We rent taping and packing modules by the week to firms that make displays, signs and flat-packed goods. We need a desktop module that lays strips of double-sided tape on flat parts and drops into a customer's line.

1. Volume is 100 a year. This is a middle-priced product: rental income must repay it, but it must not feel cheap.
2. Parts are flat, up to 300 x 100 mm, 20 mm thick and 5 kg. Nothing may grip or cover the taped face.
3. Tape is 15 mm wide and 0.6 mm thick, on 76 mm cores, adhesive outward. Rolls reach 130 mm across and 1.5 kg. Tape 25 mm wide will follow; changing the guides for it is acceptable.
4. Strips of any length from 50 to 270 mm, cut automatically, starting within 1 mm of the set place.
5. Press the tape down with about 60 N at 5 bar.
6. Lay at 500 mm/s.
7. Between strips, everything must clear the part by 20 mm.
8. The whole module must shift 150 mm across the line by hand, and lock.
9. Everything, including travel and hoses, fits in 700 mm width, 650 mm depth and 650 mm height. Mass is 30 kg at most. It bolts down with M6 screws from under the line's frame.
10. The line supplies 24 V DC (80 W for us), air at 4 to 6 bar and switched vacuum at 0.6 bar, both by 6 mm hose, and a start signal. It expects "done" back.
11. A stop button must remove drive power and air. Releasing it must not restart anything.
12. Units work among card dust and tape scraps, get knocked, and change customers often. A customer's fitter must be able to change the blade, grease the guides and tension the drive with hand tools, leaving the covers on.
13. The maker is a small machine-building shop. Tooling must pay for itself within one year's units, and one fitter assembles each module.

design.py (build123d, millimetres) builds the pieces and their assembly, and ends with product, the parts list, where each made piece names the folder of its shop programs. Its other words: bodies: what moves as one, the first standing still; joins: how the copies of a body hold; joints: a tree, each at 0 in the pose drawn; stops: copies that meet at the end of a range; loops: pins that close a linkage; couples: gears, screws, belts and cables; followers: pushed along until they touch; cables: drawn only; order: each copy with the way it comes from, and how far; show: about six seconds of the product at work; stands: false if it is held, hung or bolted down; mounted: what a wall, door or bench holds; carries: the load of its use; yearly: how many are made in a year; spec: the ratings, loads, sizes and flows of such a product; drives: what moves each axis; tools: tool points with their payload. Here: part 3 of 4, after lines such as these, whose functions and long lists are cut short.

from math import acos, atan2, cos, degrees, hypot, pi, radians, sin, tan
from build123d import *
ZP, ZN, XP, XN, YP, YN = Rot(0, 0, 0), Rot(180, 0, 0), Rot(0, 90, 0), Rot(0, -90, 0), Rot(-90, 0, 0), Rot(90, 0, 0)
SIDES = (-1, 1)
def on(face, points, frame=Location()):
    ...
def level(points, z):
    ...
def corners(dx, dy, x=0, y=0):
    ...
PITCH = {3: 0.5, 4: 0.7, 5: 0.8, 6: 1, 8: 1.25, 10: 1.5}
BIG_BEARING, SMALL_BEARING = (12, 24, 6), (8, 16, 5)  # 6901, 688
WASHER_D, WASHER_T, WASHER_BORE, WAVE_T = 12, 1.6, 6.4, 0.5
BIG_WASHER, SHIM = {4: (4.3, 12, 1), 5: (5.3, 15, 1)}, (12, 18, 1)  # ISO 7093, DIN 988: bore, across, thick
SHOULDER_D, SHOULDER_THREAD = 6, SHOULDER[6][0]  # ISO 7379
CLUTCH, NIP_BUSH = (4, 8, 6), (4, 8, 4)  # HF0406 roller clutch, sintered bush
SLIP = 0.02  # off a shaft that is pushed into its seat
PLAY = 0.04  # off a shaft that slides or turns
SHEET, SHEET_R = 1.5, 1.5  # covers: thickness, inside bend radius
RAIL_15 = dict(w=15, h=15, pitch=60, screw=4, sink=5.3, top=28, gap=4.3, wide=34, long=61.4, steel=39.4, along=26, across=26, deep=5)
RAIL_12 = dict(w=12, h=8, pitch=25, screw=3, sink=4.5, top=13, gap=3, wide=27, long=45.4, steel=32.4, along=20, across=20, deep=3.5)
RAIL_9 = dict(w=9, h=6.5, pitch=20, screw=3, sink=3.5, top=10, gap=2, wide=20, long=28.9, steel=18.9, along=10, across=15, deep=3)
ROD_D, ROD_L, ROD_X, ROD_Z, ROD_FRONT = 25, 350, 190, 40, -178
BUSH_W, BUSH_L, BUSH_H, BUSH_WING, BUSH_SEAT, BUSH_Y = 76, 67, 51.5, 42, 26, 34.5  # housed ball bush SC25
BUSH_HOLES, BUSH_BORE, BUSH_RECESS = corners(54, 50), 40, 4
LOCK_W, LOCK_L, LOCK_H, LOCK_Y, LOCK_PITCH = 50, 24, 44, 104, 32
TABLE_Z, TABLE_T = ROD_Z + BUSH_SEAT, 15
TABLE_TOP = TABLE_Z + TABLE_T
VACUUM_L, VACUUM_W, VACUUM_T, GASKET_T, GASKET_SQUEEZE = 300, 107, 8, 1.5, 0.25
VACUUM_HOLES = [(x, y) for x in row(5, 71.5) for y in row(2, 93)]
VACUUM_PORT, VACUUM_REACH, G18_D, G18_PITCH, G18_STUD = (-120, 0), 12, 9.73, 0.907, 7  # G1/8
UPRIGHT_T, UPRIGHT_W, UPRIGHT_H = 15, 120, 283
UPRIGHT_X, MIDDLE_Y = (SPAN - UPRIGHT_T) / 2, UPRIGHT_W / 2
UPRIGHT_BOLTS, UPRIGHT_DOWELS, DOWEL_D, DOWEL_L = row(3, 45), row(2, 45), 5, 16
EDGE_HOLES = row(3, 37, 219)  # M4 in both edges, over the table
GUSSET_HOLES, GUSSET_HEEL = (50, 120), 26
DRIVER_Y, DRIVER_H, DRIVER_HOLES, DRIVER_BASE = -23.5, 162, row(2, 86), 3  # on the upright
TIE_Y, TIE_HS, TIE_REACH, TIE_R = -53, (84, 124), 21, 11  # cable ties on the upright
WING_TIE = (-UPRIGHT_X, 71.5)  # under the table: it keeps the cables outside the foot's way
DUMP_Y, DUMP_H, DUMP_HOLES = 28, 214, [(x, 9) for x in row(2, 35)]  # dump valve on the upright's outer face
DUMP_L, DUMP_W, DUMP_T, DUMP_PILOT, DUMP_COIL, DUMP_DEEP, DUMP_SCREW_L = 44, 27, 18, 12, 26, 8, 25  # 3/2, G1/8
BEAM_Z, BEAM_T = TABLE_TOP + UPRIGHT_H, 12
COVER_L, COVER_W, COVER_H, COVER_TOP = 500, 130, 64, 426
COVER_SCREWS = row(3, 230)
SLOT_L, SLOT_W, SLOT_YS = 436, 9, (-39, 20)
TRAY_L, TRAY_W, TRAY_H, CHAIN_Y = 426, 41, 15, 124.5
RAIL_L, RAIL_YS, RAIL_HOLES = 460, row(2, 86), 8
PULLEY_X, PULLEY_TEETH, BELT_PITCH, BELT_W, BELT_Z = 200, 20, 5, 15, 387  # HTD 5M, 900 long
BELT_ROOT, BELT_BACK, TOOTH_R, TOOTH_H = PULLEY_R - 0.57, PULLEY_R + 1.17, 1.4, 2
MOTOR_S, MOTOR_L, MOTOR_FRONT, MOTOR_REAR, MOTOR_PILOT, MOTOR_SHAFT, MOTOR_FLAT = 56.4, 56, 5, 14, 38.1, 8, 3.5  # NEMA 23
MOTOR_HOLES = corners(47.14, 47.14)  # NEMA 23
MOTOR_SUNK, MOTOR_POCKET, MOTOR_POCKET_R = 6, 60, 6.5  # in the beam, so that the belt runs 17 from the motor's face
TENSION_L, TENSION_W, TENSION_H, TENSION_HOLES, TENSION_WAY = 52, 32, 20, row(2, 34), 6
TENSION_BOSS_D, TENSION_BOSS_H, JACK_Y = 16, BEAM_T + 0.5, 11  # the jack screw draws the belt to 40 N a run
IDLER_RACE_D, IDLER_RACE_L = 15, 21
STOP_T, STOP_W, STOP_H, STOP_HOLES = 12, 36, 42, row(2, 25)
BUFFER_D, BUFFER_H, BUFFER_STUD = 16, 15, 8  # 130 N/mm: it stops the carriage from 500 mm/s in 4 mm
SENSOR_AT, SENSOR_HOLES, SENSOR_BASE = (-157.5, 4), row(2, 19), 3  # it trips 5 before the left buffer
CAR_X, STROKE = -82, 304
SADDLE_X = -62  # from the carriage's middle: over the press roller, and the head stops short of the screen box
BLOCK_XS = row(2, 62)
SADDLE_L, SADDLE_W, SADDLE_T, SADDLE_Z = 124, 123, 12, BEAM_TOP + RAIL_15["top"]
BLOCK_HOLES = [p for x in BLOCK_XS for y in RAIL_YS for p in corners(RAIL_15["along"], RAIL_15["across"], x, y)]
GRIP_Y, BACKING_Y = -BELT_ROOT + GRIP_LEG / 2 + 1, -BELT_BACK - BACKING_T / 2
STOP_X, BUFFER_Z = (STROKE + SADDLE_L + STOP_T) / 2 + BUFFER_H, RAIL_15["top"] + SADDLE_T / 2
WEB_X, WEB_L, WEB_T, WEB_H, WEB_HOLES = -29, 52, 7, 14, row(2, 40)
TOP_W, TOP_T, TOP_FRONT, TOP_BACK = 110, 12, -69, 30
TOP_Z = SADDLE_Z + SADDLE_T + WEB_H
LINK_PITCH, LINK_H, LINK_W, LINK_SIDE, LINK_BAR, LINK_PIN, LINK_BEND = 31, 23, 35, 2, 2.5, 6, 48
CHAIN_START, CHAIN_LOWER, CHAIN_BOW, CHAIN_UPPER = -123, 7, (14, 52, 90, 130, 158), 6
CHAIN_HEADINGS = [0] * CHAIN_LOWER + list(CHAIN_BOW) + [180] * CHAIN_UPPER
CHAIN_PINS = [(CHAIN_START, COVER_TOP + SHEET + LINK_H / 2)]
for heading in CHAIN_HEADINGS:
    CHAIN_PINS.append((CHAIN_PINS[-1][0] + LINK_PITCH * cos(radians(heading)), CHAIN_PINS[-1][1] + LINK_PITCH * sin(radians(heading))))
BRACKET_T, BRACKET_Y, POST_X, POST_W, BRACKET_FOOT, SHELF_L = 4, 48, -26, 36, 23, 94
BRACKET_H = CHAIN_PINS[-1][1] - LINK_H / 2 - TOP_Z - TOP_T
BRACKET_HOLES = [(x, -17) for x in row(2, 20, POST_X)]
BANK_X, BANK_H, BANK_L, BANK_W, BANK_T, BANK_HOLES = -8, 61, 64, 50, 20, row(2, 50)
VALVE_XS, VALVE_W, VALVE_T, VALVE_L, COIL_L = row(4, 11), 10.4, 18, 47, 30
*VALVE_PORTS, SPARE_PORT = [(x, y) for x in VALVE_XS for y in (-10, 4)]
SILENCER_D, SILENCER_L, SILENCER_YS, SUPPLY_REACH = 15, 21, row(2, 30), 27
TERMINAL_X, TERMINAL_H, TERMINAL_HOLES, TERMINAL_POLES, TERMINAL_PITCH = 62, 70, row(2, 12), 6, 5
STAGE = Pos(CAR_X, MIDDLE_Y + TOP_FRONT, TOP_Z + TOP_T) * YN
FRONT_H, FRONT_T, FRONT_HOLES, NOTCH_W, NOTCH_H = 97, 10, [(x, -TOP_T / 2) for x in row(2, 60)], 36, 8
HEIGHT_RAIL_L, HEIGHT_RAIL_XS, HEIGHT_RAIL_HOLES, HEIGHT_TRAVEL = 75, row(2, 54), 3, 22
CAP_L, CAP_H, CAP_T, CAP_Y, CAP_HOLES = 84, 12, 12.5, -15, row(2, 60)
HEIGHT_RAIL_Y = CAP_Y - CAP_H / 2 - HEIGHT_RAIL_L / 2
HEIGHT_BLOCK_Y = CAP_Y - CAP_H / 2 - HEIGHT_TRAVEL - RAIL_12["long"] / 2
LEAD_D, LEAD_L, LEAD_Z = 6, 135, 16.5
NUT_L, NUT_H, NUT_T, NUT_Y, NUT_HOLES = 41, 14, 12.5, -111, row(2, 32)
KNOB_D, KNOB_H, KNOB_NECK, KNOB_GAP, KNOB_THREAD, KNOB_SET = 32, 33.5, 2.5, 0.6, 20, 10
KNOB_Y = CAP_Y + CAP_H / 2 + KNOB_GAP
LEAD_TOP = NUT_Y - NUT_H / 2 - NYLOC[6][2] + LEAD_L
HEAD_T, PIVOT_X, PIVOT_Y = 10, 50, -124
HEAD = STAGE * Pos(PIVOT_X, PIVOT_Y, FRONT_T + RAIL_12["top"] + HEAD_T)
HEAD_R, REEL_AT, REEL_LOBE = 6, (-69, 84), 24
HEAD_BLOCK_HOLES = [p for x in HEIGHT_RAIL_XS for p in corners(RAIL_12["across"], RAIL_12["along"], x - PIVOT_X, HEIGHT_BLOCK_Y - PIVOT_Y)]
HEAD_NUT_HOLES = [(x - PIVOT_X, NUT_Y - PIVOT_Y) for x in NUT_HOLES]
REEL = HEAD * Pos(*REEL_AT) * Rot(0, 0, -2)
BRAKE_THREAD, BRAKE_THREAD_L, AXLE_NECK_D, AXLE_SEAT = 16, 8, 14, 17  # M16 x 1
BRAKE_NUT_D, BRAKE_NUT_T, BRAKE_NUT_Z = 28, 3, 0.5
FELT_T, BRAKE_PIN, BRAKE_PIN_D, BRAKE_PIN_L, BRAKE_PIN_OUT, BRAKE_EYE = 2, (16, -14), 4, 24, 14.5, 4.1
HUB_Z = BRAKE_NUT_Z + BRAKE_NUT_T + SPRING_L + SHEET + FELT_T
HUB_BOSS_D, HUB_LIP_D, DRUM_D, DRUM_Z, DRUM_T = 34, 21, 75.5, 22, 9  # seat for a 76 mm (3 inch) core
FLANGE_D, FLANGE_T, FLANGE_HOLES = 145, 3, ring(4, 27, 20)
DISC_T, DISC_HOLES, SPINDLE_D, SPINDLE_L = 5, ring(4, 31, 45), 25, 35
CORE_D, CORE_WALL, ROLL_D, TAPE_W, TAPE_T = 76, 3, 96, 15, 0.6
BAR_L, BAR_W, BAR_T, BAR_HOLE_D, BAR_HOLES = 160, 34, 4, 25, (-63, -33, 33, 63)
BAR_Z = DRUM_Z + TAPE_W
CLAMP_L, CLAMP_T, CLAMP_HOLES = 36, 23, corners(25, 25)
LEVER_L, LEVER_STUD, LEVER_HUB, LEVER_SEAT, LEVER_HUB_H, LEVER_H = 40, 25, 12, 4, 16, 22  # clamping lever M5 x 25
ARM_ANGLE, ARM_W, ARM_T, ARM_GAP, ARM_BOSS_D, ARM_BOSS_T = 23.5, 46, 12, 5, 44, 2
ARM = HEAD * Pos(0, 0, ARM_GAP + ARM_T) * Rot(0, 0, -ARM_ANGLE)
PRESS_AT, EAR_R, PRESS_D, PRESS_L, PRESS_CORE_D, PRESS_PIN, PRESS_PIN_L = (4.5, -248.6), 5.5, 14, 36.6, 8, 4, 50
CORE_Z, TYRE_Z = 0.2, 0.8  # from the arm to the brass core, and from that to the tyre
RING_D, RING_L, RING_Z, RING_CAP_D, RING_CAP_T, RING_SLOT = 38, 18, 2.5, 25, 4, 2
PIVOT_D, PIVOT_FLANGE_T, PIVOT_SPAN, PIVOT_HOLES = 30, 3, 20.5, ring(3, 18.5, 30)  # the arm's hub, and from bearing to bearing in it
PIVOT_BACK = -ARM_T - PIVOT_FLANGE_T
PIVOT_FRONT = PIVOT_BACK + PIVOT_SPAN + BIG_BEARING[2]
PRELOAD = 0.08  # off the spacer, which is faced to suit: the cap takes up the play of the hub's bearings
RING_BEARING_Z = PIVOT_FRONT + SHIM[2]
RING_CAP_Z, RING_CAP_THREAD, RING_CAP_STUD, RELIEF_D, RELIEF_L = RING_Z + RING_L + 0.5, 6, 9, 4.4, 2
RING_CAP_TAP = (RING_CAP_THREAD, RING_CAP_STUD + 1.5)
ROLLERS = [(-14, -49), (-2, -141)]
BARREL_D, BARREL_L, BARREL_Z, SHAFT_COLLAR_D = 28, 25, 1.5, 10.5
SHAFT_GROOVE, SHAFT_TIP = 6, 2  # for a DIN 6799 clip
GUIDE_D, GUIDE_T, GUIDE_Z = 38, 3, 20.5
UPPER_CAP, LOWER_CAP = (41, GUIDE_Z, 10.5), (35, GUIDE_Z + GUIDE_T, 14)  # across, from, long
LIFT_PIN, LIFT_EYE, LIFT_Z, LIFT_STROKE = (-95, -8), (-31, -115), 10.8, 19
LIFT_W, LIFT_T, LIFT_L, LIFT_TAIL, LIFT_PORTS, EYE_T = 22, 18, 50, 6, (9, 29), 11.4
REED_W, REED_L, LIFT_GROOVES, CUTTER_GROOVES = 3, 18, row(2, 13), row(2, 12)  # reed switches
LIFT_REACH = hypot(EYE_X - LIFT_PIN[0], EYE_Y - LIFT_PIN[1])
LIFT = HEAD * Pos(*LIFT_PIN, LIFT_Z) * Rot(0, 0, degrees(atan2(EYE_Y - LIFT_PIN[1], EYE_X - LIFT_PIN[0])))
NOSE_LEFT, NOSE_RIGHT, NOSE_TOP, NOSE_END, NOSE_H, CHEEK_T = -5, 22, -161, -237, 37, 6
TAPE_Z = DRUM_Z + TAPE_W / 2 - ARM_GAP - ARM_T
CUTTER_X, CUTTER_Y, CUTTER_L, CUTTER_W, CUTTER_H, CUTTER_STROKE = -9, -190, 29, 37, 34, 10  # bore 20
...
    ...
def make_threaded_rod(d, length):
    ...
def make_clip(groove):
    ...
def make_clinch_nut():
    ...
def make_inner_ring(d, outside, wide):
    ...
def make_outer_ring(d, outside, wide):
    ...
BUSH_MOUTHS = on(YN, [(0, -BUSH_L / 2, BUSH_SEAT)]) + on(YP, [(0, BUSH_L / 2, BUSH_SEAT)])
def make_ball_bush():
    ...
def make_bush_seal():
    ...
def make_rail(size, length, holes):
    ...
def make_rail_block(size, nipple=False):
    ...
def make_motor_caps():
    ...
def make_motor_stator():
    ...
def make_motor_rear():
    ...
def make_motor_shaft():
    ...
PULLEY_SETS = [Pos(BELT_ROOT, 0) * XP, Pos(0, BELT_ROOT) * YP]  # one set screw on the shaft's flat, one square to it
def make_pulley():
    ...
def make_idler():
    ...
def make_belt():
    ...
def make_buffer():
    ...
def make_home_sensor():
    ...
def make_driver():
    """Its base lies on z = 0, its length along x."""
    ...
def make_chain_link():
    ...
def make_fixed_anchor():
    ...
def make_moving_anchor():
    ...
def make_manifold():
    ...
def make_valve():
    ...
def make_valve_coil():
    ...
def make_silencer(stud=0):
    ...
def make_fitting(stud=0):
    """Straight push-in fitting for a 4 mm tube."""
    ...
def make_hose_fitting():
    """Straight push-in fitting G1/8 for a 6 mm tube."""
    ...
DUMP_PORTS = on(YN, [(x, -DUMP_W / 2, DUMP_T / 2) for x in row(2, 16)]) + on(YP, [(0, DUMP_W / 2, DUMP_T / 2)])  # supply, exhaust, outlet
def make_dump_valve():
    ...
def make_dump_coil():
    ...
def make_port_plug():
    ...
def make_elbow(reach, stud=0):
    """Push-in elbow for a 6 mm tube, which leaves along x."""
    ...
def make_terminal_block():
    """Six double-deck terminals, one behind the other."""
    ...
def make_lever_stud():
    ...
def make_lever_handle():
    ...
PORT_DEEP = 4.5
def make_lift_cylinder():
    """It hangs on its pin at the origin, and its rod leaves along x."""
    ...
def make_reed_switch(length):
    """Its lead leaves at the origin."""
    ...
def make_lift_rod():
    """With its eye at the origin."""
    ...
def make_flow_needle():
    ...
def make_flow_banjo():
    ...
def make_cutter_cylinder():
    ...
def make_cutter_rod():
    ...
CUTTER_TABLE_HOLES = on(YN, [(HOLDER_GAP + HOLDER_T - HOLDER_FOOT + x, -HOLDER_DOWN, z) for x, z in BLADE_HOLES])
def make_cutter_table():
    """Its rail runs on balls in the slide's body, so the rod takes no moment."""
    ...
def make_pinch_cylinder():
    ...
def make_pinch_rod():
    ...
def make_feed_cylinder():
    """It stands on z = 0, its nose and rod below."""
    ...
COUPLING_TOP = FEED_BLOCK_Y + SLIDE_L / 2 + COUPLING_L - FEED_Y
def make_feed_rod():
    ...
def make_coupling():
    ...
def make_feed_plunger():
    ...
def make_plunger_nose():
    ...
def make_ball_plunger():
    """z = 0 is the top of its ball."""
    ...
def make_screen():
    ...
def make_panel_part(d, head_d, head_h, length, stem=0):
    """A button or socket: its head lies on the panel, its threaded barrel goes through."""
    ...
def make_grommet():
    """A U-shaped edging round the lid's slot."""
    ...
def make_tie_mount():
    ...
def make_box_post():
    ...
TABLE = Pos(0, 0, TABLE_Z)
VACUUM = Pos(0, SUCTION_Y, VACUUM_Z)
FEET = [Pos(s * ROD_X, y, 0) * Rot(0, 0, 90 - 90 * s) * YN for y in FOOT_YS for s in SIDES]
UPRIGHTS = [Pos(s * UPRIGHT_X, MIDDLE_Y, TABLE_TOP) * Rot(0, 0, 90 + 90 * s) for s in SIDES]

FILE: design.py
DRIVER = UPRIGHTS[0] * Pos(UPRIGHT_T / 2, DRIVER_Y, DRIVER_H) * XP
DUMP = UPRIGHTS[0] * DUMP_SEAT
BUSHES = on(ZN, [(s * ROD_X, BUSH_Y, 0) for s in SIDES], TABLE)
TIE_MOUNTS = on(XP, [(UPRIGHT_T / 2, TIE_Y, z) for z in TIE_HS], UPRIGHTS[0]) + on(ZN * Rot(0, 0, 90), level([WING_TIE], 0), TABLE)
BRIDGE = Pos(0, MIDDLE_Y, BEAM_Z)
MOTOR = BRIDGE * Pos(-PULLEY_X, 0, MOTOR_SUNK)
TENSIONER = BRIDGE * Pos(PULLEY_X, 0)
STOPS = [BRIDGE * Pos(s * STOP_X, 0, BEAM_T) * Rot(0, 0, 90 + 90 * s) for s in SIDES]
BELT = Pos(0, MIDDLE_Y, BELT_Z)
TRAY = Pos(0, CHAIN_Y, COVER_TOP)
SADDLE = Pos(CAR_X + SADDLE_X, MIDDLE_Y, SADDLE_Z)
RAIL_BLOCKS = [SADDLE * Pos(x, y, -RAIL_15["top"]) * Rot(0, 0, 180 * (x > 0)) for x in BLOCK_XS for y in RAIL_YS]
TOP = Pos(CAR_X, MIDDLE_Y, TOP_Z)
BRACKET = Pos(CAR_X, BRACKET_Y, TOP_Z + TOP_T)
BANK = BRACKET * Pos(BANK_X, 0, BANK_H) * YN
TERMINALS = BRACKET * Pos(TERMINAL_X, 0, TERMINAL_H) * YN
SUPPLY = BANK * Pos(-BANK_L / 2, 0, BANK_T / 2) * XN * Rot(0, 0, 90)
LEAD = STAGE * Pos(0, 0, LEAD_Z) * YP
HUB = REEL * Pos(0, 0, DRUM_Z)
BAR_CLAMP = REEL * Pos(0, 0, BAR_Z + BAR_T)
LEVER = BAR_CLAMP * Pos((SPINDLE_D - PLAY) / 2 + LEVER_STUD, 0, CLAMP_T / 2) * XP * Rot(0, 0, 90)
GUIDES = [ARM * Pos(x, y) for x, y in ROLLERS]
PRESS_ROLLER = ARM * Pos(*PRESS_AT)
FEED_PORTED = FEED * YP * Rot(0, 0, 60)
SCREEN = BOX * Pos(*SCREEN_AT)
NIP = ROCKER * Pos(*NIP_AT) * ZN
ROD_FIT = ROD_D - SLIP  # g6
CONTROLS = ([LIFT * Pos(x, -LIFT_W / 2) * YN * Rot(0, 0, 235) for x in LIFT_PORTS]
            + [CUTTER * Pos(-CUTTER_L, y) * XN * Rot(0, 0, a) for y, a in zip(CUTTER_PORTS, (140, 100))]
            + [FEED_PORTED * Pos(FEED_D / 2 + 2, 0, z) * XP * Rot(0, 0, a) for z, a in zip(FEED_PORTS, (150, 170))])
REEDS = (on(ZP, [(LIFT_TAIL + 4, LIFT_GROOVES[0], LIFT_T / 2), (LIFT_L - LIFT_TAIL - REED_L, LIFT_GROOVES[1], LIFT_T / 2)], LIFT)
         + on(ZP, [(-CUTTER_L, CUTTER_GROOVES[1], (CUTTER_H - REED_W) / 2)], CUTTER))
PINCH_FITTING = PINCH * Pos(PINCH_PORT, PINCH_W / 2) * YP
PIVOT_BEARINGS = on(ZP, [(0, 0, PIVOT_BACK), (0, 0, PIVOT_BACK + PIVOT_SPAN), (0, 0, RING_BEARING_Z)], ARM)
REEL_BEARINGS = on(ZP, [(0, 0, AXLE_SEAT), (0, 0, AXLE_SEAT + BIG_BEARING[2])], REEL)
GUIDE_BEARINGS = [guide * Pos(0, 0, z) for guide in GUIDES for z in (BARREL_Z, BARREL_END - SMALL_BEARING[2])]

# name: standard, thread, length, seats. The set screws and all that ride on the carriage go in with medium threadlocker, but for the flange screws:
# it would craze the acrylic. These have a dry nylon patch and large washers, and are tightened to 0.5 N m.
SCREWS = {
    "Foot screw": ("ISO4762", 4, 20, [foot * Pos(-ROD_FIT / 2 - 20, ROD_Z) * XN for foot in FEET]),
    "Bush screw": ("ISO4762", 6, 50, on(ZN, level(TABLE_BUSH_HOLES, -BUSH_WING), TABLE)),
    "Lock block screw": ("ISO4762", 5, 16, on(ZP, level(TABLE_LOCK_HOLES, TABLE_T - SINK[5]), TABLE)),
    "Lock screw": ("ISO4762", 6, 30, on(ZP, [(s * ROD_X, LOCK_Y, ROD_Z + ROD_FIT / 2 + 30) for s in SIDES])),
    "Vacuum screw": ("ISO10642", 4, 16, on(ZN, level(VACUUM_HOLES, 0), VACUUM)),
    "Upright screw": ("ISO4762", 6, 20, on(ZN, level(TABLE_BOLTS, SINK[6]), TABLE)),
    "Gusset screw": ("ISO4762", 5, 20, [p for upright in UPRIGHTS for p in on(XN, [(SINK[5] - UPRIGHT_T / 2, 0, z) for z in GUSSET_HOLES], upright)]
                     + on(ZN, level(TABLE_HEEL_HOLES, SINK[5]), TABLE)),
    "Driver screw": ("ISO7380", 4, 10, on(ZP, [(x, 0, DRIVER_BASE) for x in DRIVER_HOLES], DRIVER)),
    "Dump valve screw": ("ISO4762", 3, DUMP_SCREW_L, on(ZP, level(DUMP_HOLES, DUMP_T), DUMP)),
    "Socket plate screw": ("ISO7380", 4, 10, on(ZN, [(0, z - EDGE_HOLES[1], -SOCKET_T) for z in EDGE_HOLES], SOCKETS)),
    "Beam screw": ("ISO4762", 6, 20, on(ZP, level(BEAM_BOLTS, BEAM_T - SINK[6]), BRIDGE)),
    "Motor screw": ("ISO4762", 5, 12, on(ZN, level(MOTOR_HOLES, -MOTOR_FRONT), MOTOR)),
    "Pulley set screw": ("ISO4026", 4, 8, [BELT * Pos(-PULLEY_X, 0) * seat * Pos(0, 0, tip + 8 - BELT_ROOT) for seat, tip in zip(PULLEY_SETS, (MOTOR_FLAT, MOTOR_SHAFT / 2))]),
    "Rail screw": ("ISO4762", 4, 20, on(ZP, level(BEAM_RAIL_HOLES, BEAM_T + RAIL_15["h"] - RAIL_15["sink"]), BRIDGE)),
    "Tension screw": ("ISO4762", 4, 30, on(ZN, level(BEAM_TENSION_HOLES, -TENSION_H), BRIDGE)),
    "Idler screw": ("ISO7380", 10, 70, [TENSIONER * Pos(0, 0, TENSION_BOSS_H + IDLER_RACE_L)]),
    "Jack screw": ("ISO4762", 4, 25, [UPRIGHTS[1] * JACK_SEAT * Pos(0, 0, -SINK[4])]),
    "Stop screw": ("ISO4762", 5, 45, on(ZP, level(BEAM_STOP_HOLES, BEAM_T + STOP_H - SINK[5]), BRIDGE)),
    "Sensor screw": ("ISO7380", 3, 10, on(ZP, level(BEAM_SENSOR_HOLES, BEAM_T + SENSOR_BASE), BRIDGE)),
    "Saddle screw": ("ISO4762", 4, 12, on(ZP, level(BLOCK_HOLES, SADDLE_T - SINK[4]), SADDLE)),
    "Grip screw": ("ISO4762", 4, 16, on(ZP, level(SADDLE_GRIP_HOLES, SADDLE_T - SINK[4]), SADDLE)),
    "Cover screw": ("ISO7380", 4, 8, [p for face, s in ((YN, -1), (YP, 1)) for p in on(face, [(x, MIDDLE_Y + s * COVER_W / 2, COVER_SCREW_Z) for x in COVER_SCREWS])]),
    "Web screw": ("ISO4762", 4, 30, on(ZP, level(TOP_WEB_HOLES, TOP_T - SINK[4]), TOP)),
    "Bracket screw": ("ISO7380", 4, 10, on(ZP, level(BRACKET_HOLES, BRACKET_T), BRACKET)),
    "Bank screw": ("ISO7380", 4, 10, on(YP, [(x, BRACKET_T, z) for x, z in BRACKET_BANK_HOLES], BRACKET)),
    "Terminal screw": ("ISO7380", 3, 8, on(YP, [(x, BRACKET_T, z) for x, z in BRACKET_TERMINAL_HOLES], BRACKET)),
    "Tray screw": ("ISO7380", 3, 6, on(ZP, level(TRAY_HOLES, SHEET + LINK_BAR), TRAY)),
    "Shelf screw": ("ISO7380", 3, 6, on(ZP, level(SHELF_HOLES, BRACKET_H + LINK_BAR), BRACKET)),
    "Front plate screw": ("ISO4762", 5, 16, on(ZP, level(FRONT_HOLES, FRONT_T - SINK[5]), STAGE)),

    "Height rail screw": ("ISO4762", 3, 10, on(ZP, level(FRONT_RAIL_HOLES, FRONT_T + RAIL_12["h"] - RAIL_12["sink"]), STAGE)),
    "Thrust bar screw": ("ISO4762", 4, 16, on(ZP, [(x, CAP_Y, FRONT_T + CAP_T - SINK[4]) for x in CAP_HOLES], STAGE)),
    "Knob set screw": ("ISO4026", 4, 12, on(XN, [(-LEAD_D / 2 - 12, 0, KNOB_Y + KNOB_SET)], LEAD)),
    "Head screw": ("ISO4762", 3, 8, on(ZP, level(HEAD_BLOCK_HOLES, -5), HEAD)),
    "Height nut screw": ("ISO4762", 4, 16, on(ZP, level(HEAD_NUT_HOLES, -SINK[4]), HEAD)),
    "Stud screw": ("ISO10642", 5, 16, on(ZN, level([(0, 0), REEL_AT], -HEAD_T), HEAD)),
    "Reel screw": ("ISO7380", 5, 10, [REEL * Pos(0, 0, REEL_WASHER_Z + BIG_WASHER[5][2])]),
    "Flange screw": ("ISO7380", 4, 10, on(ZN, level(FLANGE_HOLES, -FLANGE_T - BIG_WASHER[4][2]), HUB)),
    "Spindle screw": ("ISO10642", 4, 12, on(ZP, level(DISC_HOLES, DRUM_T + DISC_T), HUB)),
    "Bar screw": ("ISO4762", 3, 20, on(ZP, level(CLAMP_HOLES, CLAMP_T - 6.5), BAR_CLAMP)),
    "Hub screw": ("ISO10642", 3, 10, on(ZN, level(PIVOT_HOLES, PIVOT_BACK), ARM)),
    "Shaft screw": ("ISO10642", 5, 16, on(ZN, level(ROLLERS, -ARM_T), ARM)),
    "Nose screw": ("ISO4762", 3, 14, on(ZN, level(ARM_M3_HOLES, SINK[3] - ARM_T), ARM)),
    "Arm screw": ("ISO4762", 4, 14, on(ZN, level(ARM_M4_HOLES, SINK[4] - ARM_T), ARM)),
    "Blade screw": ("ISO7380", 3, 8, on(ZP, level(BLADE_HOLES, BLADE_T), BLADE)),
    "Feed rail screw": ("ISO4762", 3, 8, on(XP, [(ARM_W / 2 + RAIL_9["h"] - RAIL_9["sink"], y, -ARM_T / 2) for y in ARM_RAIL_HOLES], ARM)),
    "Mount screw": ("ISO4762", 3, 14, on(XP, [(ARM_W / 2 + MOUNT_LEG, FEED_Y - MOUNT_T / 2, z) for z in MOUNT_HOLES], ARM)),
    "Slide screw": ("ISO4762", 3, 10, on(XP, [(SLIDE_T - SLIDE_SINK, y, z) for y, z in SLIDE_HOLES], SLIDE)),
    "Box screw": ("ISO7380", 4, 10, on(XN, [(x - SHEET, y, z) for x, y, z in BOX_WALL_HOLES], BOX)),
    "Screen screw": ("ISO7380", 3, 8, on(ZP, level(BOX_SCREEN_HOLES, SHEET), BOX)),
    "Board screw": ("ISO7380", 3, 8, on(ZP, level(BOARD_HOLES, BOARD_Z + BOARD_T), SCREEN)),
    "Post screw": ("ISO7380", 3, 8, on(ZN, level(BOX_POSTS, 0), BOX)),
    "Lid screw": ("ISO7380", 3, 8, on(ZP, level(BOX_POSTS, BOX_T), BOX)),
}


def placed(piece, places):
    return [place * piece for place in places]


def screws(name):
    *size, seats = SCREWS[name]
    return placed(make_screw(*size), seats)


if __name__ == "__main__":
    assembly = Compound(children=[
        *placed(make_foot(), FEET),  # Foot
        *placed(make_pin(ROD_FIT, ROD_L), on(YP, [(s * ROD_X, ROD_FRONT, ROD_Z) for s in SIDES])),  # Rod
        *screws("Foot screw"),  # Foot screw
        TABLE * make_table(),  # Table-1
        *placed(make_ball_bush(), BUSHES),  # Ball bush
        *placed(make_bush_seal(), [bush * mouth * Pos(0, 0, -BUSH_RECESS) for bush in BUSHES for mouth in BUSH_MOUTHS]),  # Bush seal
        *screws("Bush screw"),  # Bush screw
        *placed(make_lock_block(), on(ZP, [(s * ROD_X, LOCK_Y, 0) for s in SIDES], TABLE)),  # Lock block
        *screws("Lock block screw"),  # Lock block screw
        *screws("Lock screw"),  # Lock screw
        VACUUM * Pos(0, 0, VACUUM_T - GASKET_SQUEEZE / 2) * make_gasket(),  # Gasket-1
        VACUUM * make_vacuum_plate(),  # Vacuum plate-1
        *screws("Vacuum screw"),  # Vacuum screw
        VACUUM * Pos(*VACUUM_PORT) * ZN * Rot(0, 0, -90) * make_elbow(VACUUM_REACH, G18_STUD),  # Vacuum elbow-1
        *placed(make_upright(), UPRIGHTS),  # Upright
        *placed(make_pin(DOWEL_D, DOWEL_L), on(ZP, level(TABLE_DOWELS, TABLE_TOP - DOWEL_L / 2) + level(TABLE_DOWELS, BEAM_Z - DOWEL_L / 2 - 1))),  # Dowel
        *screws("Upright screw"),  # Upright screw
        *placed(make_gusset(), [upright * Pos(UPRIGHT_T / 2, 0) * YN for upright in UPRIGHTS]),  # Gusset
        *screws("Gusset screw"),  # Gusset screw
        DRIVER * make_driver(),  # Driver-1
        *screws("Driver screw"),  # Driver screw
        *placed(make_tie_mount(), TIE_MOUNTS),  # Tie mount
        SOCKETS * make_socket_plate(),  # Socket plate-1
        *screws("Socket plate screw"),  # Socket plate screw
        *placed(make_panel_part(16, 19, 42, 9), on(ZN, [(SOCKET_X, y, -SOCKET_T) for y in SOCKET_YS], SOCKETS)),  # Socket
        *placed(make_nut(16, 18, 2), on(ZP, [(SOCKET_X, y, 0) for y in SOCKET_YS], SOCKETS)),  # Socket nut
        DUMP * make_dump_valve(),  # Dump valve-1
        DUMP * make_dump_coil(),  # Dump coil-1
        *placed(make_hose_fitting(), [DUMP * port for port in DUMP_PORTS[::2]]),  # Hose fitting
        DUMP * DUMP_PORTS[1] * make_silencer(G18_STUD),  # Dump silencer-1
        *screws("Dump valve screw"),  # Dump valve screw
        BRIDGE * make_beam(),  # Beam-1
        *screws("Beam screw"),  # Beam screw
        MOTOR * make_motor_caps(),  # Motor flange-1
        MOTOR * make_motor_stator(),  # Motor stator-1
        MOTOR * make_motor_rear(),  # Motor rear cap-1
        MOTOR * make_motor_shaft(),  # Motor shaft-1
        *screws("Motor screw"),  # Motor screw
        BELT * Pos(-PULLEY_X, 0) * make_pulley(),  # Pulley-1
        *screws("Pulley set screw"),  # Pulley set screw
        BELT * Pos(PULLEY_X, 0) * make_idler(),  # Idler-1
        TENSIONER * Pos(0, 0, TENSION_BOSS_H) * make_tube(10.05, IDLER_RACE_D, IDLER_RACE_L),  # Idler race-1
        *screws("Idler screw"),  # Idler screw
        TENSIONER * make_tension_block(),  # Tension block-1
        *screws("Tension screw"),  # Tension screw
        *screws("Jack screw"),  # Jack screw
        TENSIONER * Pos(0, 0, -TENSION_H) * ZN * Rot(0, 0, 30) * make_nyloc(10),  # Idler nut-1
        BELT * make_belt(),  # Belt-1
        *placed(make_rail(RAIL_15, RAIL_L, RAIL_HOLES), on(ZP, [(0, y, BEAM_T) for y in RAIL_YS], BRIDGE)),  # Rail
        *screws("Rail screw"),  # Rail screw
        *placed(make_rail_block(RAIL_15, nipple=True), RAIL_BLOCKS),  # Rail block
        *placed(make_stop_block(), STOPS),  # Stop block
        *screws("Stop screw"),  # Stop screw
        *placed(make_buffer(), [stop * Pos(STOP_T / 2, 0, BUFFER_Z) * XP for stop in STOPS]),  # Buffer
        BRIDGE * Pos(*SENSOR_AT, BEAM_T) * make_home_sensor(),  # Home sensor-1
        *screws("Sensor screw"),  # Sensor screw
        SADDLE * make_saddle(),  # Saddle-1
        *screws("Saddle screw"),  # Saddle screw
        SADDLE * make_belt_grip(),  # Belt grip-1
        SADDLE * Pos(0, BACKING_Y) * make_belt_backing(),  # Belt backing-1
        *screws("Grip screw"),  # Grip screw
        Pos(0, MIDDLE_Y, COVER_TOP) * make_bridge_cover(),  # Bridge cover-1
        *screws("Cover screw"),  # Cover screw
        TRAY * make_chain_tray(),  # Chain tray-1
        *placed(make_clinch_nut(), on(ZN, level(TRAY_HOLES, 0), TRAY)),  # Clinch nut
        *placed(make_web(), on(ZP, [(WEB_X, y, -WEB_H) for y in SLOT_YS], TOP)),  # Web
        TOP * make_top_plate(),  # Top plate-1
        *screws("Web screw"),  # Web screw
        BRACKET * make_valve_bracket(),  # Valve bracket-1
        *screws("Bracket screw"),  # Bracket screw
        BANK * make_manifold(),  # Manifold-1
        *placed(make_valve(), on(ZP, [(x, 0, BANK_T) for x in VALVE_XS], BANK)),  # Valve
        *placed(make_valve_coil(), on(ZP, [(x, BANK_W / 2, BANK_T) for x in VALVE_XS], BANK)),  # Valve coil
        *placed(make_fitting(), on(ZP, level(VALVE_PORTS, BANK_T + VALVE_T), BANK)),  # Valve fitting
        BANK * Pos(*SPARE_PORT, BANK_T + VALVE_T) * make_port_plug(),  # Port plug-1
        *placed(make_silencer(), [BANK * Pos(s * BANK_L / 2, y, BANK_T / 2) * Rot(0, 90 * s, 0) for s in SIDES for y in SILENCER_YS]),  # Silencer
        SUPPLY * make_elbow(SUPPLY_REACH),  # Supply elbow-1
        *screws("Bank screw"),  # Bank screw
        TERMINALS * make_terminal_block(),  # Terminal block-1
        *screws("Terminal screw"),  # Terminal screw
        Pos(CHAIN_PINS[0][0], CHAIN_Y, CHAIN_PINS[0][1]) * make_fixed_anchor(),  # Fixed anchor-1
        *screws("Tray screw"),  # Tray screw
        *placed(make_chain_link(), [Pos(x, CHAIN_Y, z) * Rot(0, -a, 0) for (x, z), a in zip(CHAIN_PINS, CHAIN_HEADINGS)]),  # Chain link
        Pos(CHAIN_PINS[-1][0], CHAIN_Y, CHAIN_PINS[-1][1]) * Rot(0, 180, 0) * make_moving_anchor(),  # Moving anchor-1
        *screws("Shelf screw"),  # Shelf screw
        STAGE * make_front_plate(),  # Front plate-1
        *screws("Front plate screw"),  # Front plate screw
        *placed(make_rail(RAIL_12, HEIGHT_RAIL_L, HEIGHT_RAIL_HOLES), on(Rot(0, 0, 90), [(x, HEIGHT_RAIL_Y, FRONT_T) for x in HEIGHT_RAIL_XS], STAGE)),  # Height rail
        *screws("Height rail screw"),  # Height rail screw
        *placed(make_rail_block(RAIL_12), on(Rot(0, 0, 90), [(x, HEIGHT_BLOCK_Y, FRONT_T) for x in HEIGHT_RAIL_XS], STAGE)),  # Height block
        STAGE * Pos(0, CAP_Y, FRONT_T) * make_thrust_bar(),  # Thrust bar-1
        *screws("Thrust bar screw"),  # Thrust bar screw
        LEAD * Pos(0, 0, LEAD_TOP) * make_threaded_rod(LEAD_D, LEAD_L),  # Height screw-1
        *placed(make_nyloc(LEAD_D), on(ZN, [(0, 0, CAP_Y - CAP_H / 2 - WASHER_T), (0, 0, NUT_Y - NUT_H / 2)], LEAD)),  # Height lock nut
        LEAD * Pos(0, 0, CAP_Y - CAP_H / 2) * ZN * make_tube(WASHER_BORE, WASHER_D, WASHER_T),  # Thrust washer-1
        LEAD * Pos(0, 0, CAP_Y + CAP_H / 2) * make_tube(WASHER_BORE, WASHER_D, WAVE_T),  # Wave washer-1
        LEAD * Pos(0, 0, KNOB_Y) * make_knob(),  # Knob-1
        *screws("Knob set screw"),  # Knob set screw
        HEAD * Pos(-PIVOT_X, NUT_Y - PIVOT_Y, -HEAD_T) * make_height_nut(),  # Height nut-1
        *screws("Height nut screw"),  # Height nut screw
        HEAD * make_head_plate(),  # Head plate-1
        *screws("Head screw"),  # Head screw
        *screws("Stud screw"),  # Stud screw
        REEL * make_reel_axle(),  # Reel axle-1
        REEL * Pos(0, 0, BRAKE_NUT_Z) * make_brake_nut(),  # Brake nut-1
        REEL * Pos(0, 0, BRAKE_NUT_Z + BRAKE_NUT_T) * make_brake_spring(),  # Brake spring-1
        HEAD * Pos(*REEL_AT, HUB_Z - FELT_T - SHEET) * make_brake_washer(),  # Brake washer-1
        HEAD * Pos(*REEL_AT) * Pos(*BRAKE_PIN, BRAKE_PIN_OUT - BRAKE_PIN_L) * make_pin(BRAKE_PIN_D, BRAKE_PIN_L),  # Brake pin-1
        REEL * Pos(0, 0, HUB_Z - FELT_T) * make_brake_felt(),  # Brake felt-1
        *placed(make_inner_ring(*BIG_BEARING), REEL_BEARINGS + PIVOT_BEARINGS),  # Large inner ring
        *placed(make_outer_ring(*BIG_BEARING), REEL_BEARINGS + PIVOT_BEARINGS),  # Large outer ring
        REEL * Pos(0, 0, REEL_WASHER_Z) * make_tube(*BIG_WASHER[5]),  # Reel washer-1
        *screws("Reel screw"),  # Reel screw
        HUB * make_reel_hub(),  # Reel hub-1
        *placed(make_ball_plunger(), [HUB * seat * Pos(0, 0, (CORE_D - DRUM_D) / 2) for seat in DETENTS]),  # Ball plunger
        HUB * make_reel_flange(),  # Reel flange-1
        *placed(make_tube(*BIG_WASHER[4]), on(ZN, level(FLANGE_HOLES, -FLANGE_T), HUB)),  # Flange washer
        *screws("Flange screw"),  # Flange screw
        HUB * Pos(0, 0, DRUM_T) * make_reel_spindle(),  # Reel spindle-1
        *screws("Spindle screw"),  # Spindle screw
        HUB * make_tube(CORE_D, CORE_D + 2 * CORE_WALL, TAPE_W),  # Tape core-1
        HUB * make_tube(CORE_D + 2 * CORE_WALL, ROLL_D, TAPE_W),  # Tape roll-1
        REEL * Pos(0, 0, BAR_Z) * make_retaining_bar(),  # Retaining bar-1
        BAR_CLAMP * make_bar_clamp(),  # Bar clamp-1
        *screws("Bar screw"),  # Bar screw
        LEVER * make_lever_stud(),  # Lever stud-1
        LEVER * make_lever_handle(),  # Lever handle-1
        HEAD * make_pivot_stud(),  # Pivot stud-1
        ARM * make_pivot_hub(),  # Pivot hub-1
        *screws("Hub screw"),  # Hub screw
        ARM * Pos(0, 0, PIVOT_BACK + BIG_BEARING[2] + PRELOAD / 2) * make_pivot_spacer(),  # Pivot spacer-1
        ARM * Pos(0, 0, PIVOT_FRONT) * make_tube(*SHIM),  # Pivot shim-1
        ARM * Pos(0, 0, RING_Z) * make_ring_roller(),  # Ring roller-1
        ARM * Pos(0, 0, RING_CAP_SEAT) * make_pivot_cap(),  # Pivot cap-1
        ARM * make_arm(),  # Arm-1
        *placed(make_roller_shaft(), GUIDES),  # Roller shaft
        *screws("Shaft screw"),  # Shaft screw
        *placed(make_inner_ring(*SMALL_BEARING), GUIDE_BEARINGS),  # Small inner ring
        *placed(make_outer_ring(*SMALL_BEARING), GUIDE_BEARINGS),  # Small outer ring
        *placed(make_roller_spacer(), [guide * Pos(0, 0, BARREL_Z + SMALL_BEARING[2]) for guide in GUIDES]),  # Roller spacer
        *placed(make_roller_barrel(), [guide * Pos(0, 0, BARREL_Z) for guide in GUIDES]),  # Roller barrel
        *placed(make_clip(SHAFT_GROOVE), [guide * Pos(0, 0, BARREL_END) for guide in GUIDES]),  # Roller clip
        *placed(make_roller_flange(), [guide * Pos(0, 0, BARREL_Z) for guide in GUIDES] + [GUIDES[1] * Pos(0, 0, GUIDE_Z)]),  # Roller flange
        GUIDES[0] * Pos(0, 0, UPPER_CAP[1]) * make_upper_cap(),  # Upper cap-1
        GUIDES[1] * Pos(0, 0, LOWER_CAP[1]) * make_lower_cap(),  # Lower cap-1
        ARM * make_lift_block(),  # Lift block-1
        *screws("Arm screw"),  # Arm screw
        LIFT * make_lift_cylinder(),  # Lift cylinder-1
        LIFT * Pos(LIFT_REACH, 0) * make_lift_rod(),  # Lift rod-1
        *placed(make_reed_switch(REED_L), REEDS[:2]),  # Lift switch
        HEAD * Pos(*LIFT_PIN) * make_shoulder_screw(SHOULDER_D, 20),  # Cylinder pin-1
        HEAD * Pos(*LIFT_PIN) * make_tube(WASHER_BORE, WASHER_D, WASHER_T),  # Cylinder washer-1
        ARM * Pos(*LIFT_EYE) * ZN * make_shoulder_screw(SHOULDER_D, 12),  # Eye pin-1
        *placed(make_flow_needle(), CONTROLS),  # Flow needle
        *placed(make_flow_banjo(), CONTROLS),  # Flow banjo
        ARM * make_nose(),  # Nose-1
        ARM * Pos(*ANVIL_AT) * make_anvil(),  # Anvil-1
        *placed(make_chute_jaw(), on(ZP, level(JAWS, 0), ARM)),  # Chute jaw
        *screws("Nose screw"),  # Nose screw
        PRESS_ROLLER * Pos(0, 0, NOSE_H + CHEEK_T - PRESS_PIN_L) * make_pin(PRESS_PIN, PRESS_PIN_L),  # Press pin-1
        PRESS_ROLLER * Pos(0, 0, CORE_Z) * make_press_core(),  # Press core-1
        PRESS_ROLLER * Pos(0, 0, CORE_Z + TYRE_Z) * make_press_tyre(),  # Press tyre-1
        CUTTER * make_cutter_cylinder(),  # Cutter cylinder-1
        CUTTER * XP * make_cutter_rod(),  # Cutter rod-1
        REEDS[2] * make_reed_switch(CUTTER_L - 5),  # Cutter switch-1
        CUTTER * make_cutter_table(),  # Cutter table-1
        BLADE * make_blade(),  # Blade-1
        *screws("Blade screw"),  # Blade screw
        PINCH * make_pinch_cylinder(),  # Clamp cylinder-1
        PINCH * XP * make_pinch_rod(),  # Clamp rod-1
        PINCH_FITTING * make_fitting(4),  # Clamp fitting-1
        ARM * Pos(ARM_W / 2, FEED_Y) * make_feed_mount(),  # Feed mount-1
        *screws("Mount screw"),  # Mount screw
        FEED_PORTED * make_feed_cylinder(),  # Feed cylinder-1
        FEED * YP * Pos(0, 0, -MOUNT_T) * ZN * Rot(0, 0, 30) * make_nut(FEED_NOSE_D, 13, 4),  # Feed nut-1
        FEED * YP * make_feed_rod(),  # Feed rod-1
        FEED * YP * Pos(0, 0, COUPLING_TOP) * make_nut(FEED_ROD, 7, ROD_NUT_T),  # Rod nut-1
        FEED * YP * Pos(0, 0, COUPLING_TOP) * make_coupling(),  # Coupling-1
        ARM * Pos(ARM_W / 2, FEED_RAIL_Y, -ARM_T / 2) * XP * Rot(0, 0, 90) * make_rail(RAIL_9, FEED_RAIL_L, FEED_RAIL_HOLES),  # Feed rail-1
        *screws("Feed rail screw"),  # Feed rail screw
        ARM * Pos(ARM_W / 2, FEED_BLOCK_Y, -ARM_T / 2) * XP * Rot(0, 0, 90) * make_rail_block(RAIL_9),  # Feed block-1
        SLIDE * make_feed_slide(),  # Feed slide-1
        *screws("Slide screw"),  # Slide screw
        SLIDE * Pos(*PLUNGER_AT) * XP * make_feed_plunger(),  # Feed plunger-1
        SLIDE * Pos(*PLUNGER_AT) * XP * make_plunger_nose(),  # Plunger nose-1
        ROCKER * make_feed_rocker(),  # Feed rocker-1
        ROCKER * Pos(0, 0, -END_PLAY) * make_shoulder_screw(ROCKER_PIN, ROCKER_HUB),  # Rocker pin-1
        NIP * make_feed_roller_pin(),  # Feed roller pin-1
        NIP * Pos(0, 0, 2 * END_PLAY) * make_feed_roller(),  # Feed roller-1
        NIP * Pos(0, 0, (NIP_PIN_L - CLUTCH[2]) / 2) * make_tube(CLUTCH[0] + SLIP, *CLUTCH[1:]),  # Clutch-1
        *placed(make_tube(NIP_BUSH[0] + SLIP, *NIP_BUSH[1:]), on(ZP, [(0, 0, 2 * END_PLAY + z) for z in (0, NIP_L - NIP_BUSH[2])], NIP)),  # Feed roller bush
        BOX * make_screen_box(),  # Screen box-1
        *screws("Box screw"),  # Box screw
        SCREEN * make_screen(),  # Touch controller-1
        *screws("Screen screw"),  # Screen screw
        SCREEN * Pos(0, 0, BOARD_Z) * make_valve_board(),  # Valve board-1
        *screws("Board screw"),  # Board screw
        BOX * Pos(*STOP_AT) * ZN * make_panel_part(16, 24, 20, 28, 6),  # Emergency stop-1
        BOX * Pos(*START_AT) * ZN * make_panel_part(16, 14, 6, 24),  # Start button-1
        *placed(make_nut(16, 18, 3), on(ZP, level([STOP_AT, START_AT], SHEET), BOX)),  # Button nut
        *placed(make_box_post(), on(ZP, level(BOX_POSTS, SHEET), BOX)),  # Box post
        *screws("Post screw"),  # Post screw
        BOX * Pos(0, 0, BOX_T) * make_box_lid(),  # Box lid-1
        BOX * Pos(*BOX_SLOT_AT, BOX_T) * make_grommet(),  # Grommet-1
        *screws("Lid screw"),  # Lid screw
    ])


# ---------------------------------------------------------------- Product
def at(place, x=0, y=0, z=0):
    return [round(v, 3) for v in (place * Pos(x, y, z)).position]


def way(place, x=0, y=0, z=1):
    return [round(v, 6) for v in (place * Pos(x, y, z)).position - place.position]


def some(name, *numbers):
    return [f"{name}-{k}" for k in numbers]


def every(name, count=None):
    return some(name, *range(1, (count or len(SCREWS[name][3])) + 1))


def one(*names):
    return [f"{name}-1" for name in names]


def all_screws(*names):
    return [copy for name in names for copy in every(name)]

def thread(male, d, start, end, pitch=None):
    return {"male": male, "d": d, "pitch": pitch or PITCH[d], "from": list(start), "to": list(end)}


def holes(d, depth, places):
    return [thread(False, d, at(place), at(place, z=-depth)) for place in places]


def made(name, material="aluminium 6061-T6", finish="aluminium", **more):
    return {name: {"folder": name.lower().replace(" ", "_"), "material": material, "finish": finish, **more}}


def bought(name, what, material, finish, grams, *threads, **more):
    return {name: {"bought": what, "material": material, "finish": finish, "grams": grams, **({"threads": list(threads)} if threads else {}), **more}}


def rail_pair(rail, runner, what, size, rail_grams, runner_grams):
    taps = holes(size["screw"], size["deep"], on(ZP, level(corners(size["along"], size["across"]), size["top"])))
    return {**bought(rail, what, "bearing steel", "ground steel", rail_grams), **bought(runner, what, "bearing steel", "ground steel", runner_grams, *taps)}


STEEL, STAINLESS, BRASS, TOOL_STEEL, ACETAL, SHEET_ALU = "steel DC01", "stainless steel 303", "brass C360", "tool steel O1", "acetal (POM)", "aluminium 5052-H32"
WHITE, BLACK, BLACK_ALU = "#e4e4e0 paint", "black plastic", "black anodised aluminium"
STEPPER = "NEMA 23 stepper motor, 56 long, D shaft 8, 1.2 N m, 2.8 A"
IDLER_UNIT = "idler pulley HTD 5M, 20 teeth, 15 mm belt, on two sealed bearings, bore 10"
VALVE_BANK = "valve bank: four 5/2 solenoid valves 24 V 1 W on a manifold, with silencers, push-in fittings and a port plug"
CHAIN = "energy chain 18 x 25, pitch 31, with end brackets"
CLAMPING_LEVER = "adjustable clamping lever M5 x 25, lever 40 mm"
LIFT_UNIT = "air cylinder 12 x 20, double-acting, rear pivot and rod eye, with two reed switches"
CUTTER_UNIT = "compact guided air cylinder 20 x 10, double-acting, table on a preloaded ball guide, 4 N m, with reed switch"
PINCH_UNIT = "miniature air cylinder 8 x 4, spring return"
FEED_UNIT = "pen air cylinder 10 x 20, double-acting"
FLOW_CONTROL = "one-way flow control M5, 4 mm tube"
SOCKET_UNIT = "GX16 panel socket with keyed plug and nut, 4 poles, 5 A"
DUMP_UNIT = "pneumatic solenoid valve 3/2, G1/8, 24 V DC 3 W, closed at rest, 600 L/min"
BUSH_UNIT = "housed linear ball bush 25, sealed, block 76 x 67 x 51.5, 980 N"
PLUNGER_UNIT = "spring plunger M6 x 12 with head, stroke 2.5, 10 N as fitted"
G18_THREAD = thread(True, G18_D, (0, 0, 0), (0, 0, -G18_STUD), G18_PITCH)
# The roll is wound with its adhesive outside; one with its liner outside is put on to unwind from below.
# Guides and bar are set up for tape 15 wide; chute, blade and press roller take up to 25.
ROLL = "roll of double-sided tape, 15 wide, on a 76 mm core"

PIECES = {
    **made("Foot"), **made("Lock block"), **made("Table"), **made("Vacuum plate"), **made("Gasket", "rubber NBR", "black rubber"),
    **made("Upright"), **made("Gusset"), **made("Socket plate", SHEET_ALU), **made("Beam"), **made("Tension block"), **made("Stop block"),
    **made("Bridge cover", STEEL, WHITE), **made("Chain tray", STEEL, WHITE), **made("Screen box", STEEL, WHITE), **made("Box lid", STEEL, WHITE),
    **made("Saddle"), **made("Belt grip"), **made("Belt backing"), **made("Web"), **made("Top plate"), **made("Valve bracket", SHEET_ALU),
    **made("Front plate"), **made("Thrust bar"),
    **made("Height nut", BRASS, "brass", threads=holes(LEAD_D, NUT_H, [NUT_MOUTH])),
    **made("Knob", finish=BLACK_ALU), **made("Head plate"),
    **made("Reel axle", STAINLESS, "stainless steel", threads=[thread(True, BRAKE_THREAD, (0, 0, 0), (0, 0, BRAKE_THREAD_L), 1)]),
    **made("Brake nut", BRASS, "brass", threads=[thread(False, BRAKE_THREAD, (0, 0, 0), (0, 0, BRAKE_NUT_T), 1)]),
    **made("Brake spring", "spring steel", "steel"), **made("Brake washer", "stainless steel 304", "stainless steel"), **made("Brake felt", "felt", "grey felt"),
    **made("Reel hub"), **made("Reel flange", "acrylic", "#4f93dc clear"), **made("Reel spindle"), **made("Retaining bar"), **made("Bar clamp"),
    **made("Pivot stud", STAINLESS, "stainless steel", threads=holes(*RING_CAP_TAP, [Pos(0, 0, STUD_END)])),
    **made("Pivot cap", STAINLESS, "stainless steel", threads=[thread(True, RING_CAP_THREAD, (0, 0, -RING_CAP_STUD), (0, 0, -RELIEF_L))]),
    **made("Pivot hub"), **made("Pivot spacer"), **made("Ring roller", finish="dark grey anodised aluminium"), **made("Arm"), **made("Lift block"),
    **made("Roller shaft", STAINLESS, "stainless steel"), **made("Roller spacer"), **made("Roller barrel", finish="dark grey anodised aluminium"),
    **made("Roller flange", ACETAL, BLACK), **made("Upper cap", ACETAL, BLACK), **made("Lower cap", ACETAL, BLACK),
    **made("Nose"), **made("Anvil", TOOL_STEEL, "ground steel"), **made("Blade", TOOL_STEEL, "ground steel"),
    **made("Press core", BRASS, "brass"), **made("Press tyre", "silicone", "#2f7fc8 rubber"), **made("Feed mount"), **made("Feed slide"),
    **made("Chute jaw", finish="#b8bab8 paint"), **made("Feed rocker"), **made("Feed roller", finish="dark grey paint"),
    **made("Feed roller pin", TOOL_STEEL, "ground steel"), **made("Valve board", "FR4", "green plastic"),
    **{name: {"bought": f"{standard} M{d}x{length}", "finish": "stainless steel"} for name, (standard, d, length, _) in SCREWS.items()},
    "Cover screw": {"bought": "ISO7380 M4x8", "finish": "blackened steel"}, "Lid screw": {"bought": "ISO7380 M3x8", "finish": "blackened steel"},
    "Dowel": {"bought": f"ISO2338 {DOWEL_D}x{DOWEL_L}"}, "Press pin": {"bought": f"ISO2338 {PRESS_PIN}x{PRESS_PIN_L}"},
    "Idler nut": {"bought": "ISO7040 M10"}, "Height lock nut": {"bought": "ISO7040 M6"}, "Height screw": {"bought": f"ROD M{LEAD_D}x{LEAD_L}"},
    "Thrust washer": {"bought": "ISO7089 M6"}, "Cylinder washer": {"bought": "ISO7089 M6"}, "Wave washer": {"bought": "DIN137 M6"},
    "Clinch nut": {"bought": "CLINCH M3"}, "Roller clip": {"bought": "DIN6799 6"}, "Feed nut": {"bought": "ISO4035 M8x1"},
    "Brake pin": {"bought": f"ISO2338 {BRAKE_PIN_D}x{BRAKE_PIN_L}"}, "Rod nut": {"bought": f"ISO4035 M{FEED_ROD}"},
    "Large inner ring": {"bought": "BEARING 6901"}, "Large outer ring": {"bought": "BEARING 6901"},
    "Small inner ring": {"bought": "BEARING 688"}, "Small outer ring": {"bought": "BEARING 688"},
    **bought("Rod", f"hardened, chromed linear shaft {ROD_D} g6 x {ROD_L}", "hardened shaft steel", "chrome", 1348),
    **bought("Ball bush", BUSH_UNIT, "aluminium", "aluminium", 594), **bought("Bush seal", BUSH_UNIT, "rubber NBR", "black rubber", 3),
    **bought("Reel washer", "large washer ISO7093 M5, 15 x 1", "steel", "zinc steel", 1.2), **bought("Flange washer", "large washer ISO7093 M4, 12 x 1", "steel", "zinc steel", 0.8),
    **bought("Pivot shim", "shim ring 12 x 18 x 1, steel, DIN 988", "steel", "steel", 1.1),
    **bought("Ball plunger", "press-in ball plunger 5 x 9, smooth, stroke 1, 6 to 12 N", "stainless steel 303", "stainless steel", 1),
    **bought("Vacuum elbow", "push-in elbow G1/8, 6 mm tube", "brass", "nickel", 12, G18_THREAD),
    **bought("Driver", "stepper driver 9 to 42 V, 3.5 A, 4 A peak, opto-coupled step, direction and enable inputs for 24 V, 96 x 56 x 33", "aluminium", BLACK, 220),
    **bought("Socket", SOCKET_UNIT, "zinc", "nickel", 30, thread(True, 16, (0, 0, 0), (0, 0, -9), 1)),
    **bought("Socket nut", SOCKET_UNIT, "brass", "nickel", 1.3, thread(False, 16, (0, 0, 0), (0, 0, 2), 1)),
    **bought("Dump valve", DUMP_UNIT, "aluminium", "aluminium", 51, *[thread(False, G18_D, at(port), at(port, z=-DUMP_DEEP), G18_PITCH) for port in DUMP_PORTS]),
    **bought("Dump coil", DUMP_UNIT, "PA6", BLACK, 55), **bought("Dump silencer", "silencer G1/8", "PP", "white plastic", 4, G18_THREAD),
    **bought("Hose fitting", "push-in fitting G1/8, 6 mm tube", "brass", "nickel", 9, G18_THREAD),
    **bought("Motor flange", STEPPER, "aluminium", "aluminium", 40), **bought("Motor stator", STEPPER, "laminated steel", "black paint", 585),
    **bought("Motor rear cap", STEPPER, "aluminium", "black paint", 66), **bought("Motor shaft", STEPPER, "stainless steel 303", "ground steel", 9),
    **bought("Pulley", "timing pulley HTD 5M, 20 teeth, 15 mm belt, without hub, bore 8", "aluminium", "aluminium", 36,
             *holes(4, BELT_ROOT - MOTOR_SHAFT / 2, PULLEY_SETS)),
    **bought("Idler", IDLER_UNIT, "aluminium", "aluminium", 35), **bought("Idler race", IDLER_UNIT, "bearing steel", "ground steel", 16),
    **bought("Belt", "timing belt HTD 900-5M-15, endless", "rubber", "black rubber", 55, flexible=True),
    **rail_pair("Rail", "Rail block", f"profile rail 15, {RAIL_L} long, with two standard carriages and their grease nipples, 11.4 kN", RAIL_15, 665, 180),
    **rail_pair("Height rail", "Height block", f"profile rail and carriage miniature 12, long, {HEIGHT_RAIL_L} long, 3.72 kN", RAIL_12, 49, 54),
    **rail_pair("Feed rail", "Feed block", f"profile rail and carriage miniature 9, standard, {FEED_RAIL_L} long, 1.86 kN", RAIL_9, 21, 16),
    **bought("Buffer", "polyurethane buffer 16 x 15, 80 Shore A, with M5 stud", "polyurethane", "black rubber", 7, thread(True, 5, (0, 0, 0), (0, 0, -BUFFER_STUD))),
    **bought("Home sensor", "slotted optical switch, 5 mm slot, 24 V, PNP", "PBT", BLACK, 4),
    **bought("Manifold", VALVE_BANK, "aluminium", "aluminium", 130, *holes(4, 9, on(ZN, [(x, 0, 0) for x in BANK_HOLES]))),
    **bought("Valve", VALVE_BANK, "aluminium", "aluminium", 28), **bought("Valve coil", VALVE_BANK, "PBT", "#333335 plastic", 18),
    **bought("Valve fitting", VALVE_BANK, "brass", "nickel", 3), **bought("Silencer", VALVE_BANK, "PP", "white plastic", 4),
    **bought("Supply elbow", VALVE_BANK, "PBT", "#b4b4b0 plastic", 14), **bought("Port plug", VALVE_BANK, "brass", "nickel", 1),
    **bought("Terminal block", "double-deck terminal block, 12 poles, 1.5 mm2", "PA6", "#4c8a4c plastic", 45, *holes(3, 7, on(ZN, [(x, 0, 0) for x in TERMINAL_HOLES]))),
    **bought("Chain link", CHAIN, "PA6", BLACK, 12), **bought("Fixed anchor", CHAIN, "PA6", BLACK, 7), **bought("Moving anchor", CHAIN, "PA6", BLACK, 7),
    **bought("Tape core", ROLL, "card", "#8c7f68 card", 8, prop=True), **bought("Tape roll", ROLL, "PET", "#a39c88 plastic", 32, prop=True),
    **bought("Lever stud", CLAMPING_LEVER, "mild steel", "blackened steel", 6, thread(True, 5, (0, 0, 0), (0, 0, -LEVER_STUD))),
    **bought("Lever handle", CLAMPING_LEVER, "zinc", "black paint", 18),
    **bought("Lift cylinder", LIFT_UNIT, "aluminium", "aluminium", 48, *holes(5, PORT_DEEP, on(YN, [(x, -LIFT_W / 2, 0) for x in LIFT_PORTS]))),
    **bought("Lift switch", LIFT_UNIT, "PBT", "#b0b0ac plastic", 0.3), **bought("Cutter switch", CUTTER_UNIT, "PBT", "#b0b0ac plastic", 0.4),
    **bought("Lift rod", LIFT_UNIT, "steel", "chrome", 28),
    **bought("Cylinder pin", "shoulder screw ISO 7379 6 x 20, M5", "steel", "steel", 8, thread(True, 5, (0, 0, 0), (0, 0, -9.5))),
    **bought("Eye pin", "shoulder screw ISO 7379 6 x 12, M5", "steel", "steel", 6, thread(True, 5, (0, 0, 0), (0, 0, -9.5))),
    **bought("Flow needle", FLOW_CONTROL, "brass", "nickel", 5, thread(True, 5, (0, 0, 0), (0, 0, -4))), **bought("Flow banjo", FLOW_CONTROL, "PBT", BLACK, 2),
    **bought("Cutter cylinder", CUTTER_UNIT, "aluminium", "aluminium", 80, *holes(4, 8, on(ZN, level(CUTTER_HOLES, -CUTTER_H / 2))),
             *holes(5, PORT_DEEP, on(XN, [(-CUTTER_L, y, 0) for y in CUTTER_PORTS]))),
    **bought("Cutter rod", CUTTER_UNIT, "steel", "chrome", 12), **bought("Cutter table", CUTTER_UNIT, "aluminium", "aluminium", 52, *holes(3, 7.5, CUTTER_TABLE_HOLES)),
    **bought("Clamp cylinder", PINCH_UNIT, "aluminium", "aluminium", 12, *holes(3, 7, on(ZN, level(PINCH_HOLES, -TAPE_Z))),
             *holes(5, PORT_DEEP, on(YP, [(PINCH_PORT, PINCH_W / 2, 0)]))),
    **bought("Clamp rod", PINCH_UNIT, "steel", "chrome", 5),
    **bought("Clamp fitting", "push-in fitting M5, 4 mm tube", "brass", "nickel", 3, thread(True, 5, (0, 0, 0), (0, 0, -4))),
    **bought("Feed cylinder", FEED_UNIT, "stainless steel 304", "#5c5a56 paint", 26, thread(True, FEED_NOSE_D, (0, 0, 0), (0, 0, -FEED_NOSE_L), 1),
             *holes(5, PORT_DEEP, on(XP, [(FEED_D / 2 + 2, 0, z) for z in FEED_PORTS]))),
    **bought("Feed rod", FEED_UNIT, "steel", "chrome", 7, thread(True, FEED_ROD, (0, 0, COUPLING_TOP - 7), (0, 0, COUPLING_TOP + 5))),
    **bought("Coupling", f"hexagon standoff M4 x {COUPLING_L}, male and female", "steel", "zinc steel", 11,
             thread(False, 4, (0, 0, 0), (0, 0, -9)), thread(True, 4, (0, 0, -COUPLING_L), (0, 0, -COUPLING_L - 7))),
    **bought("Feed plunger", PLUNGER_UNIT, "steel", "blackened steel", 3.6, thread(True, 6, (0, 0, 0), (0, 0, -SLIDE_T))),
    **bought("Plunger nose", PLUNGER_UNIT, "steel", "steel", 0.4),
    **bought("Rocker pin", f"precision shoulder screw 4 x {ROCKER_HUB}, M3 x 4", "steel", "steel", 1.4, thread(True, 3, (0, 0, 0), (0, 0, -4))),
    **bought("Feed roller bush", "sintered bronze bush 4 x 8 x 4", "sintered bronze", "bronze", 1),
    **bought("Clutch", "drawn cup roller clutch HF0406, 4 x 8 x 6, 0.34 N m", "steel", "steel", 1),
    **bought("Tie mount", "cable tie standoff 24 long, with M4 stud", "PA6", "white plastic", 1.6, thread(True, 4, (0, 0, 0), (0, 0, -7))),
    **bought("Grommet", "edge grommet strip for 1.5 mm sheet", "rubber", "black rubber", 1.2),
    **bought("Touch controller", "4.3 inch touch panel with PLC, 24 V 5 W, inputs for PNP, step, direction and enable outputs", "ABS", "#c8c8c6 plastic", 260,
             *holes(3, 7.5, on(ZP, level(BOARD_HOLES, BOARD_Z))), *holes(3, 7.5, on(ZP, level(SCREEN_HOLES, 0)))),
    **bought("Emergency stop", "emergency stop button 16 mm, twist release, 2 NC, 3 A", "PA6", "red plastic", 16, thread(True, 16, (0, 0, 0), (0, 0, -12), 1)),
    **bought("Start button", "panel push button 16 mm, momentary, 2 NO, 3 A", "PA6", "green plastic", 10, thread(True, 16, (0, 0, 0), (0, 0, -12), 1)),
    **bought("Button nut", "panel nut M16 x 1", "brass", "nickel", 2, thread(False, 16, (0, 0, 0), (0, 0, 3), 1)),
    **bought("Box post", "hexagon standoff M3 x 42, female both ends", "brass", "nickel", 8, *holes(3, 8, [ZN, Pos(0, 0, BOX_T - 2 * SHEET)])),
}

LINKS = len(CHAIN_HEADINGS)
FREE_LINKS = range(CHAIN_LOWER, LINKS)
BANK_PARTS = one("Manifold", "Supply elbow", "Port plug") + every("Valve", 4) + every("Valve coil", 4) + every("Valve fitting", len(VALVE_PORTS)) + every("Silencer", 4)
LOCKS = ("left lock", "right lock")
DUMP_PARTS = one("Dump valve", "Dump coil")
MOTOR_CASE = one("Motor flange", "Motor stator", "Motor rear cap")

BODIES = {
    "feet": every("Foot", 4) + every("Rod", 2) + every("Foot screw"),
    "frame": one("Table", "Gasket", "Vacuum plate", "Vacuum elbow", "Driver", "Socket plate", "Dump silencer", "Beam", "Idler race",
                 "Tension block", "Idler nut", "Belt", "Home sensor", "Bridge cover", "Chain tray", "Fixed anchor", "Screen box", "Touch controller",
                 "Valve board", "Emergency stop", "Start button", "Box lid", "Grommet")
    + MOTOR_CASE + DUMP_PARTS + every("Dowel", 8) + every("Box post", 4) + every("Bush seal", 4) + every("Tie mount", 3) + every("Chain link", CHAIN_LOWER - 1)
    + [copy for name in ("Ball bush", "Lock block", "Upright", "Gusset", "Socket", "Socket nut", "Hose fitting", "Rail", "Stop block", "Buffer", "Clinch nut", "Button nut")
       for copy in every(name, 2)]
    + all_screws("Bush screw", "Lock block screw", "Vacuum screw", "Upright screw", "Gusset screw", "Driver screw", "Socket plate screw",
                 "Beam screw", "Motor screw", "Rail screw", "Tension screw", "Idler screw", "Sensor screw", "Cover screw", "Tray screw", "Box screw",
                 "Screen screw", "Board screw", "Post screw", "Lid screw", "Dump valve screw", "Jack screw", "Stop screw"),
    **{lock: some("Lock screw", k) for k, lock in enumerate(LOCKS, 1)},
    "rotor": one("Motor shaft", "Pulley") + every("Pulley set screw"),
    "idler": one("Idler"),
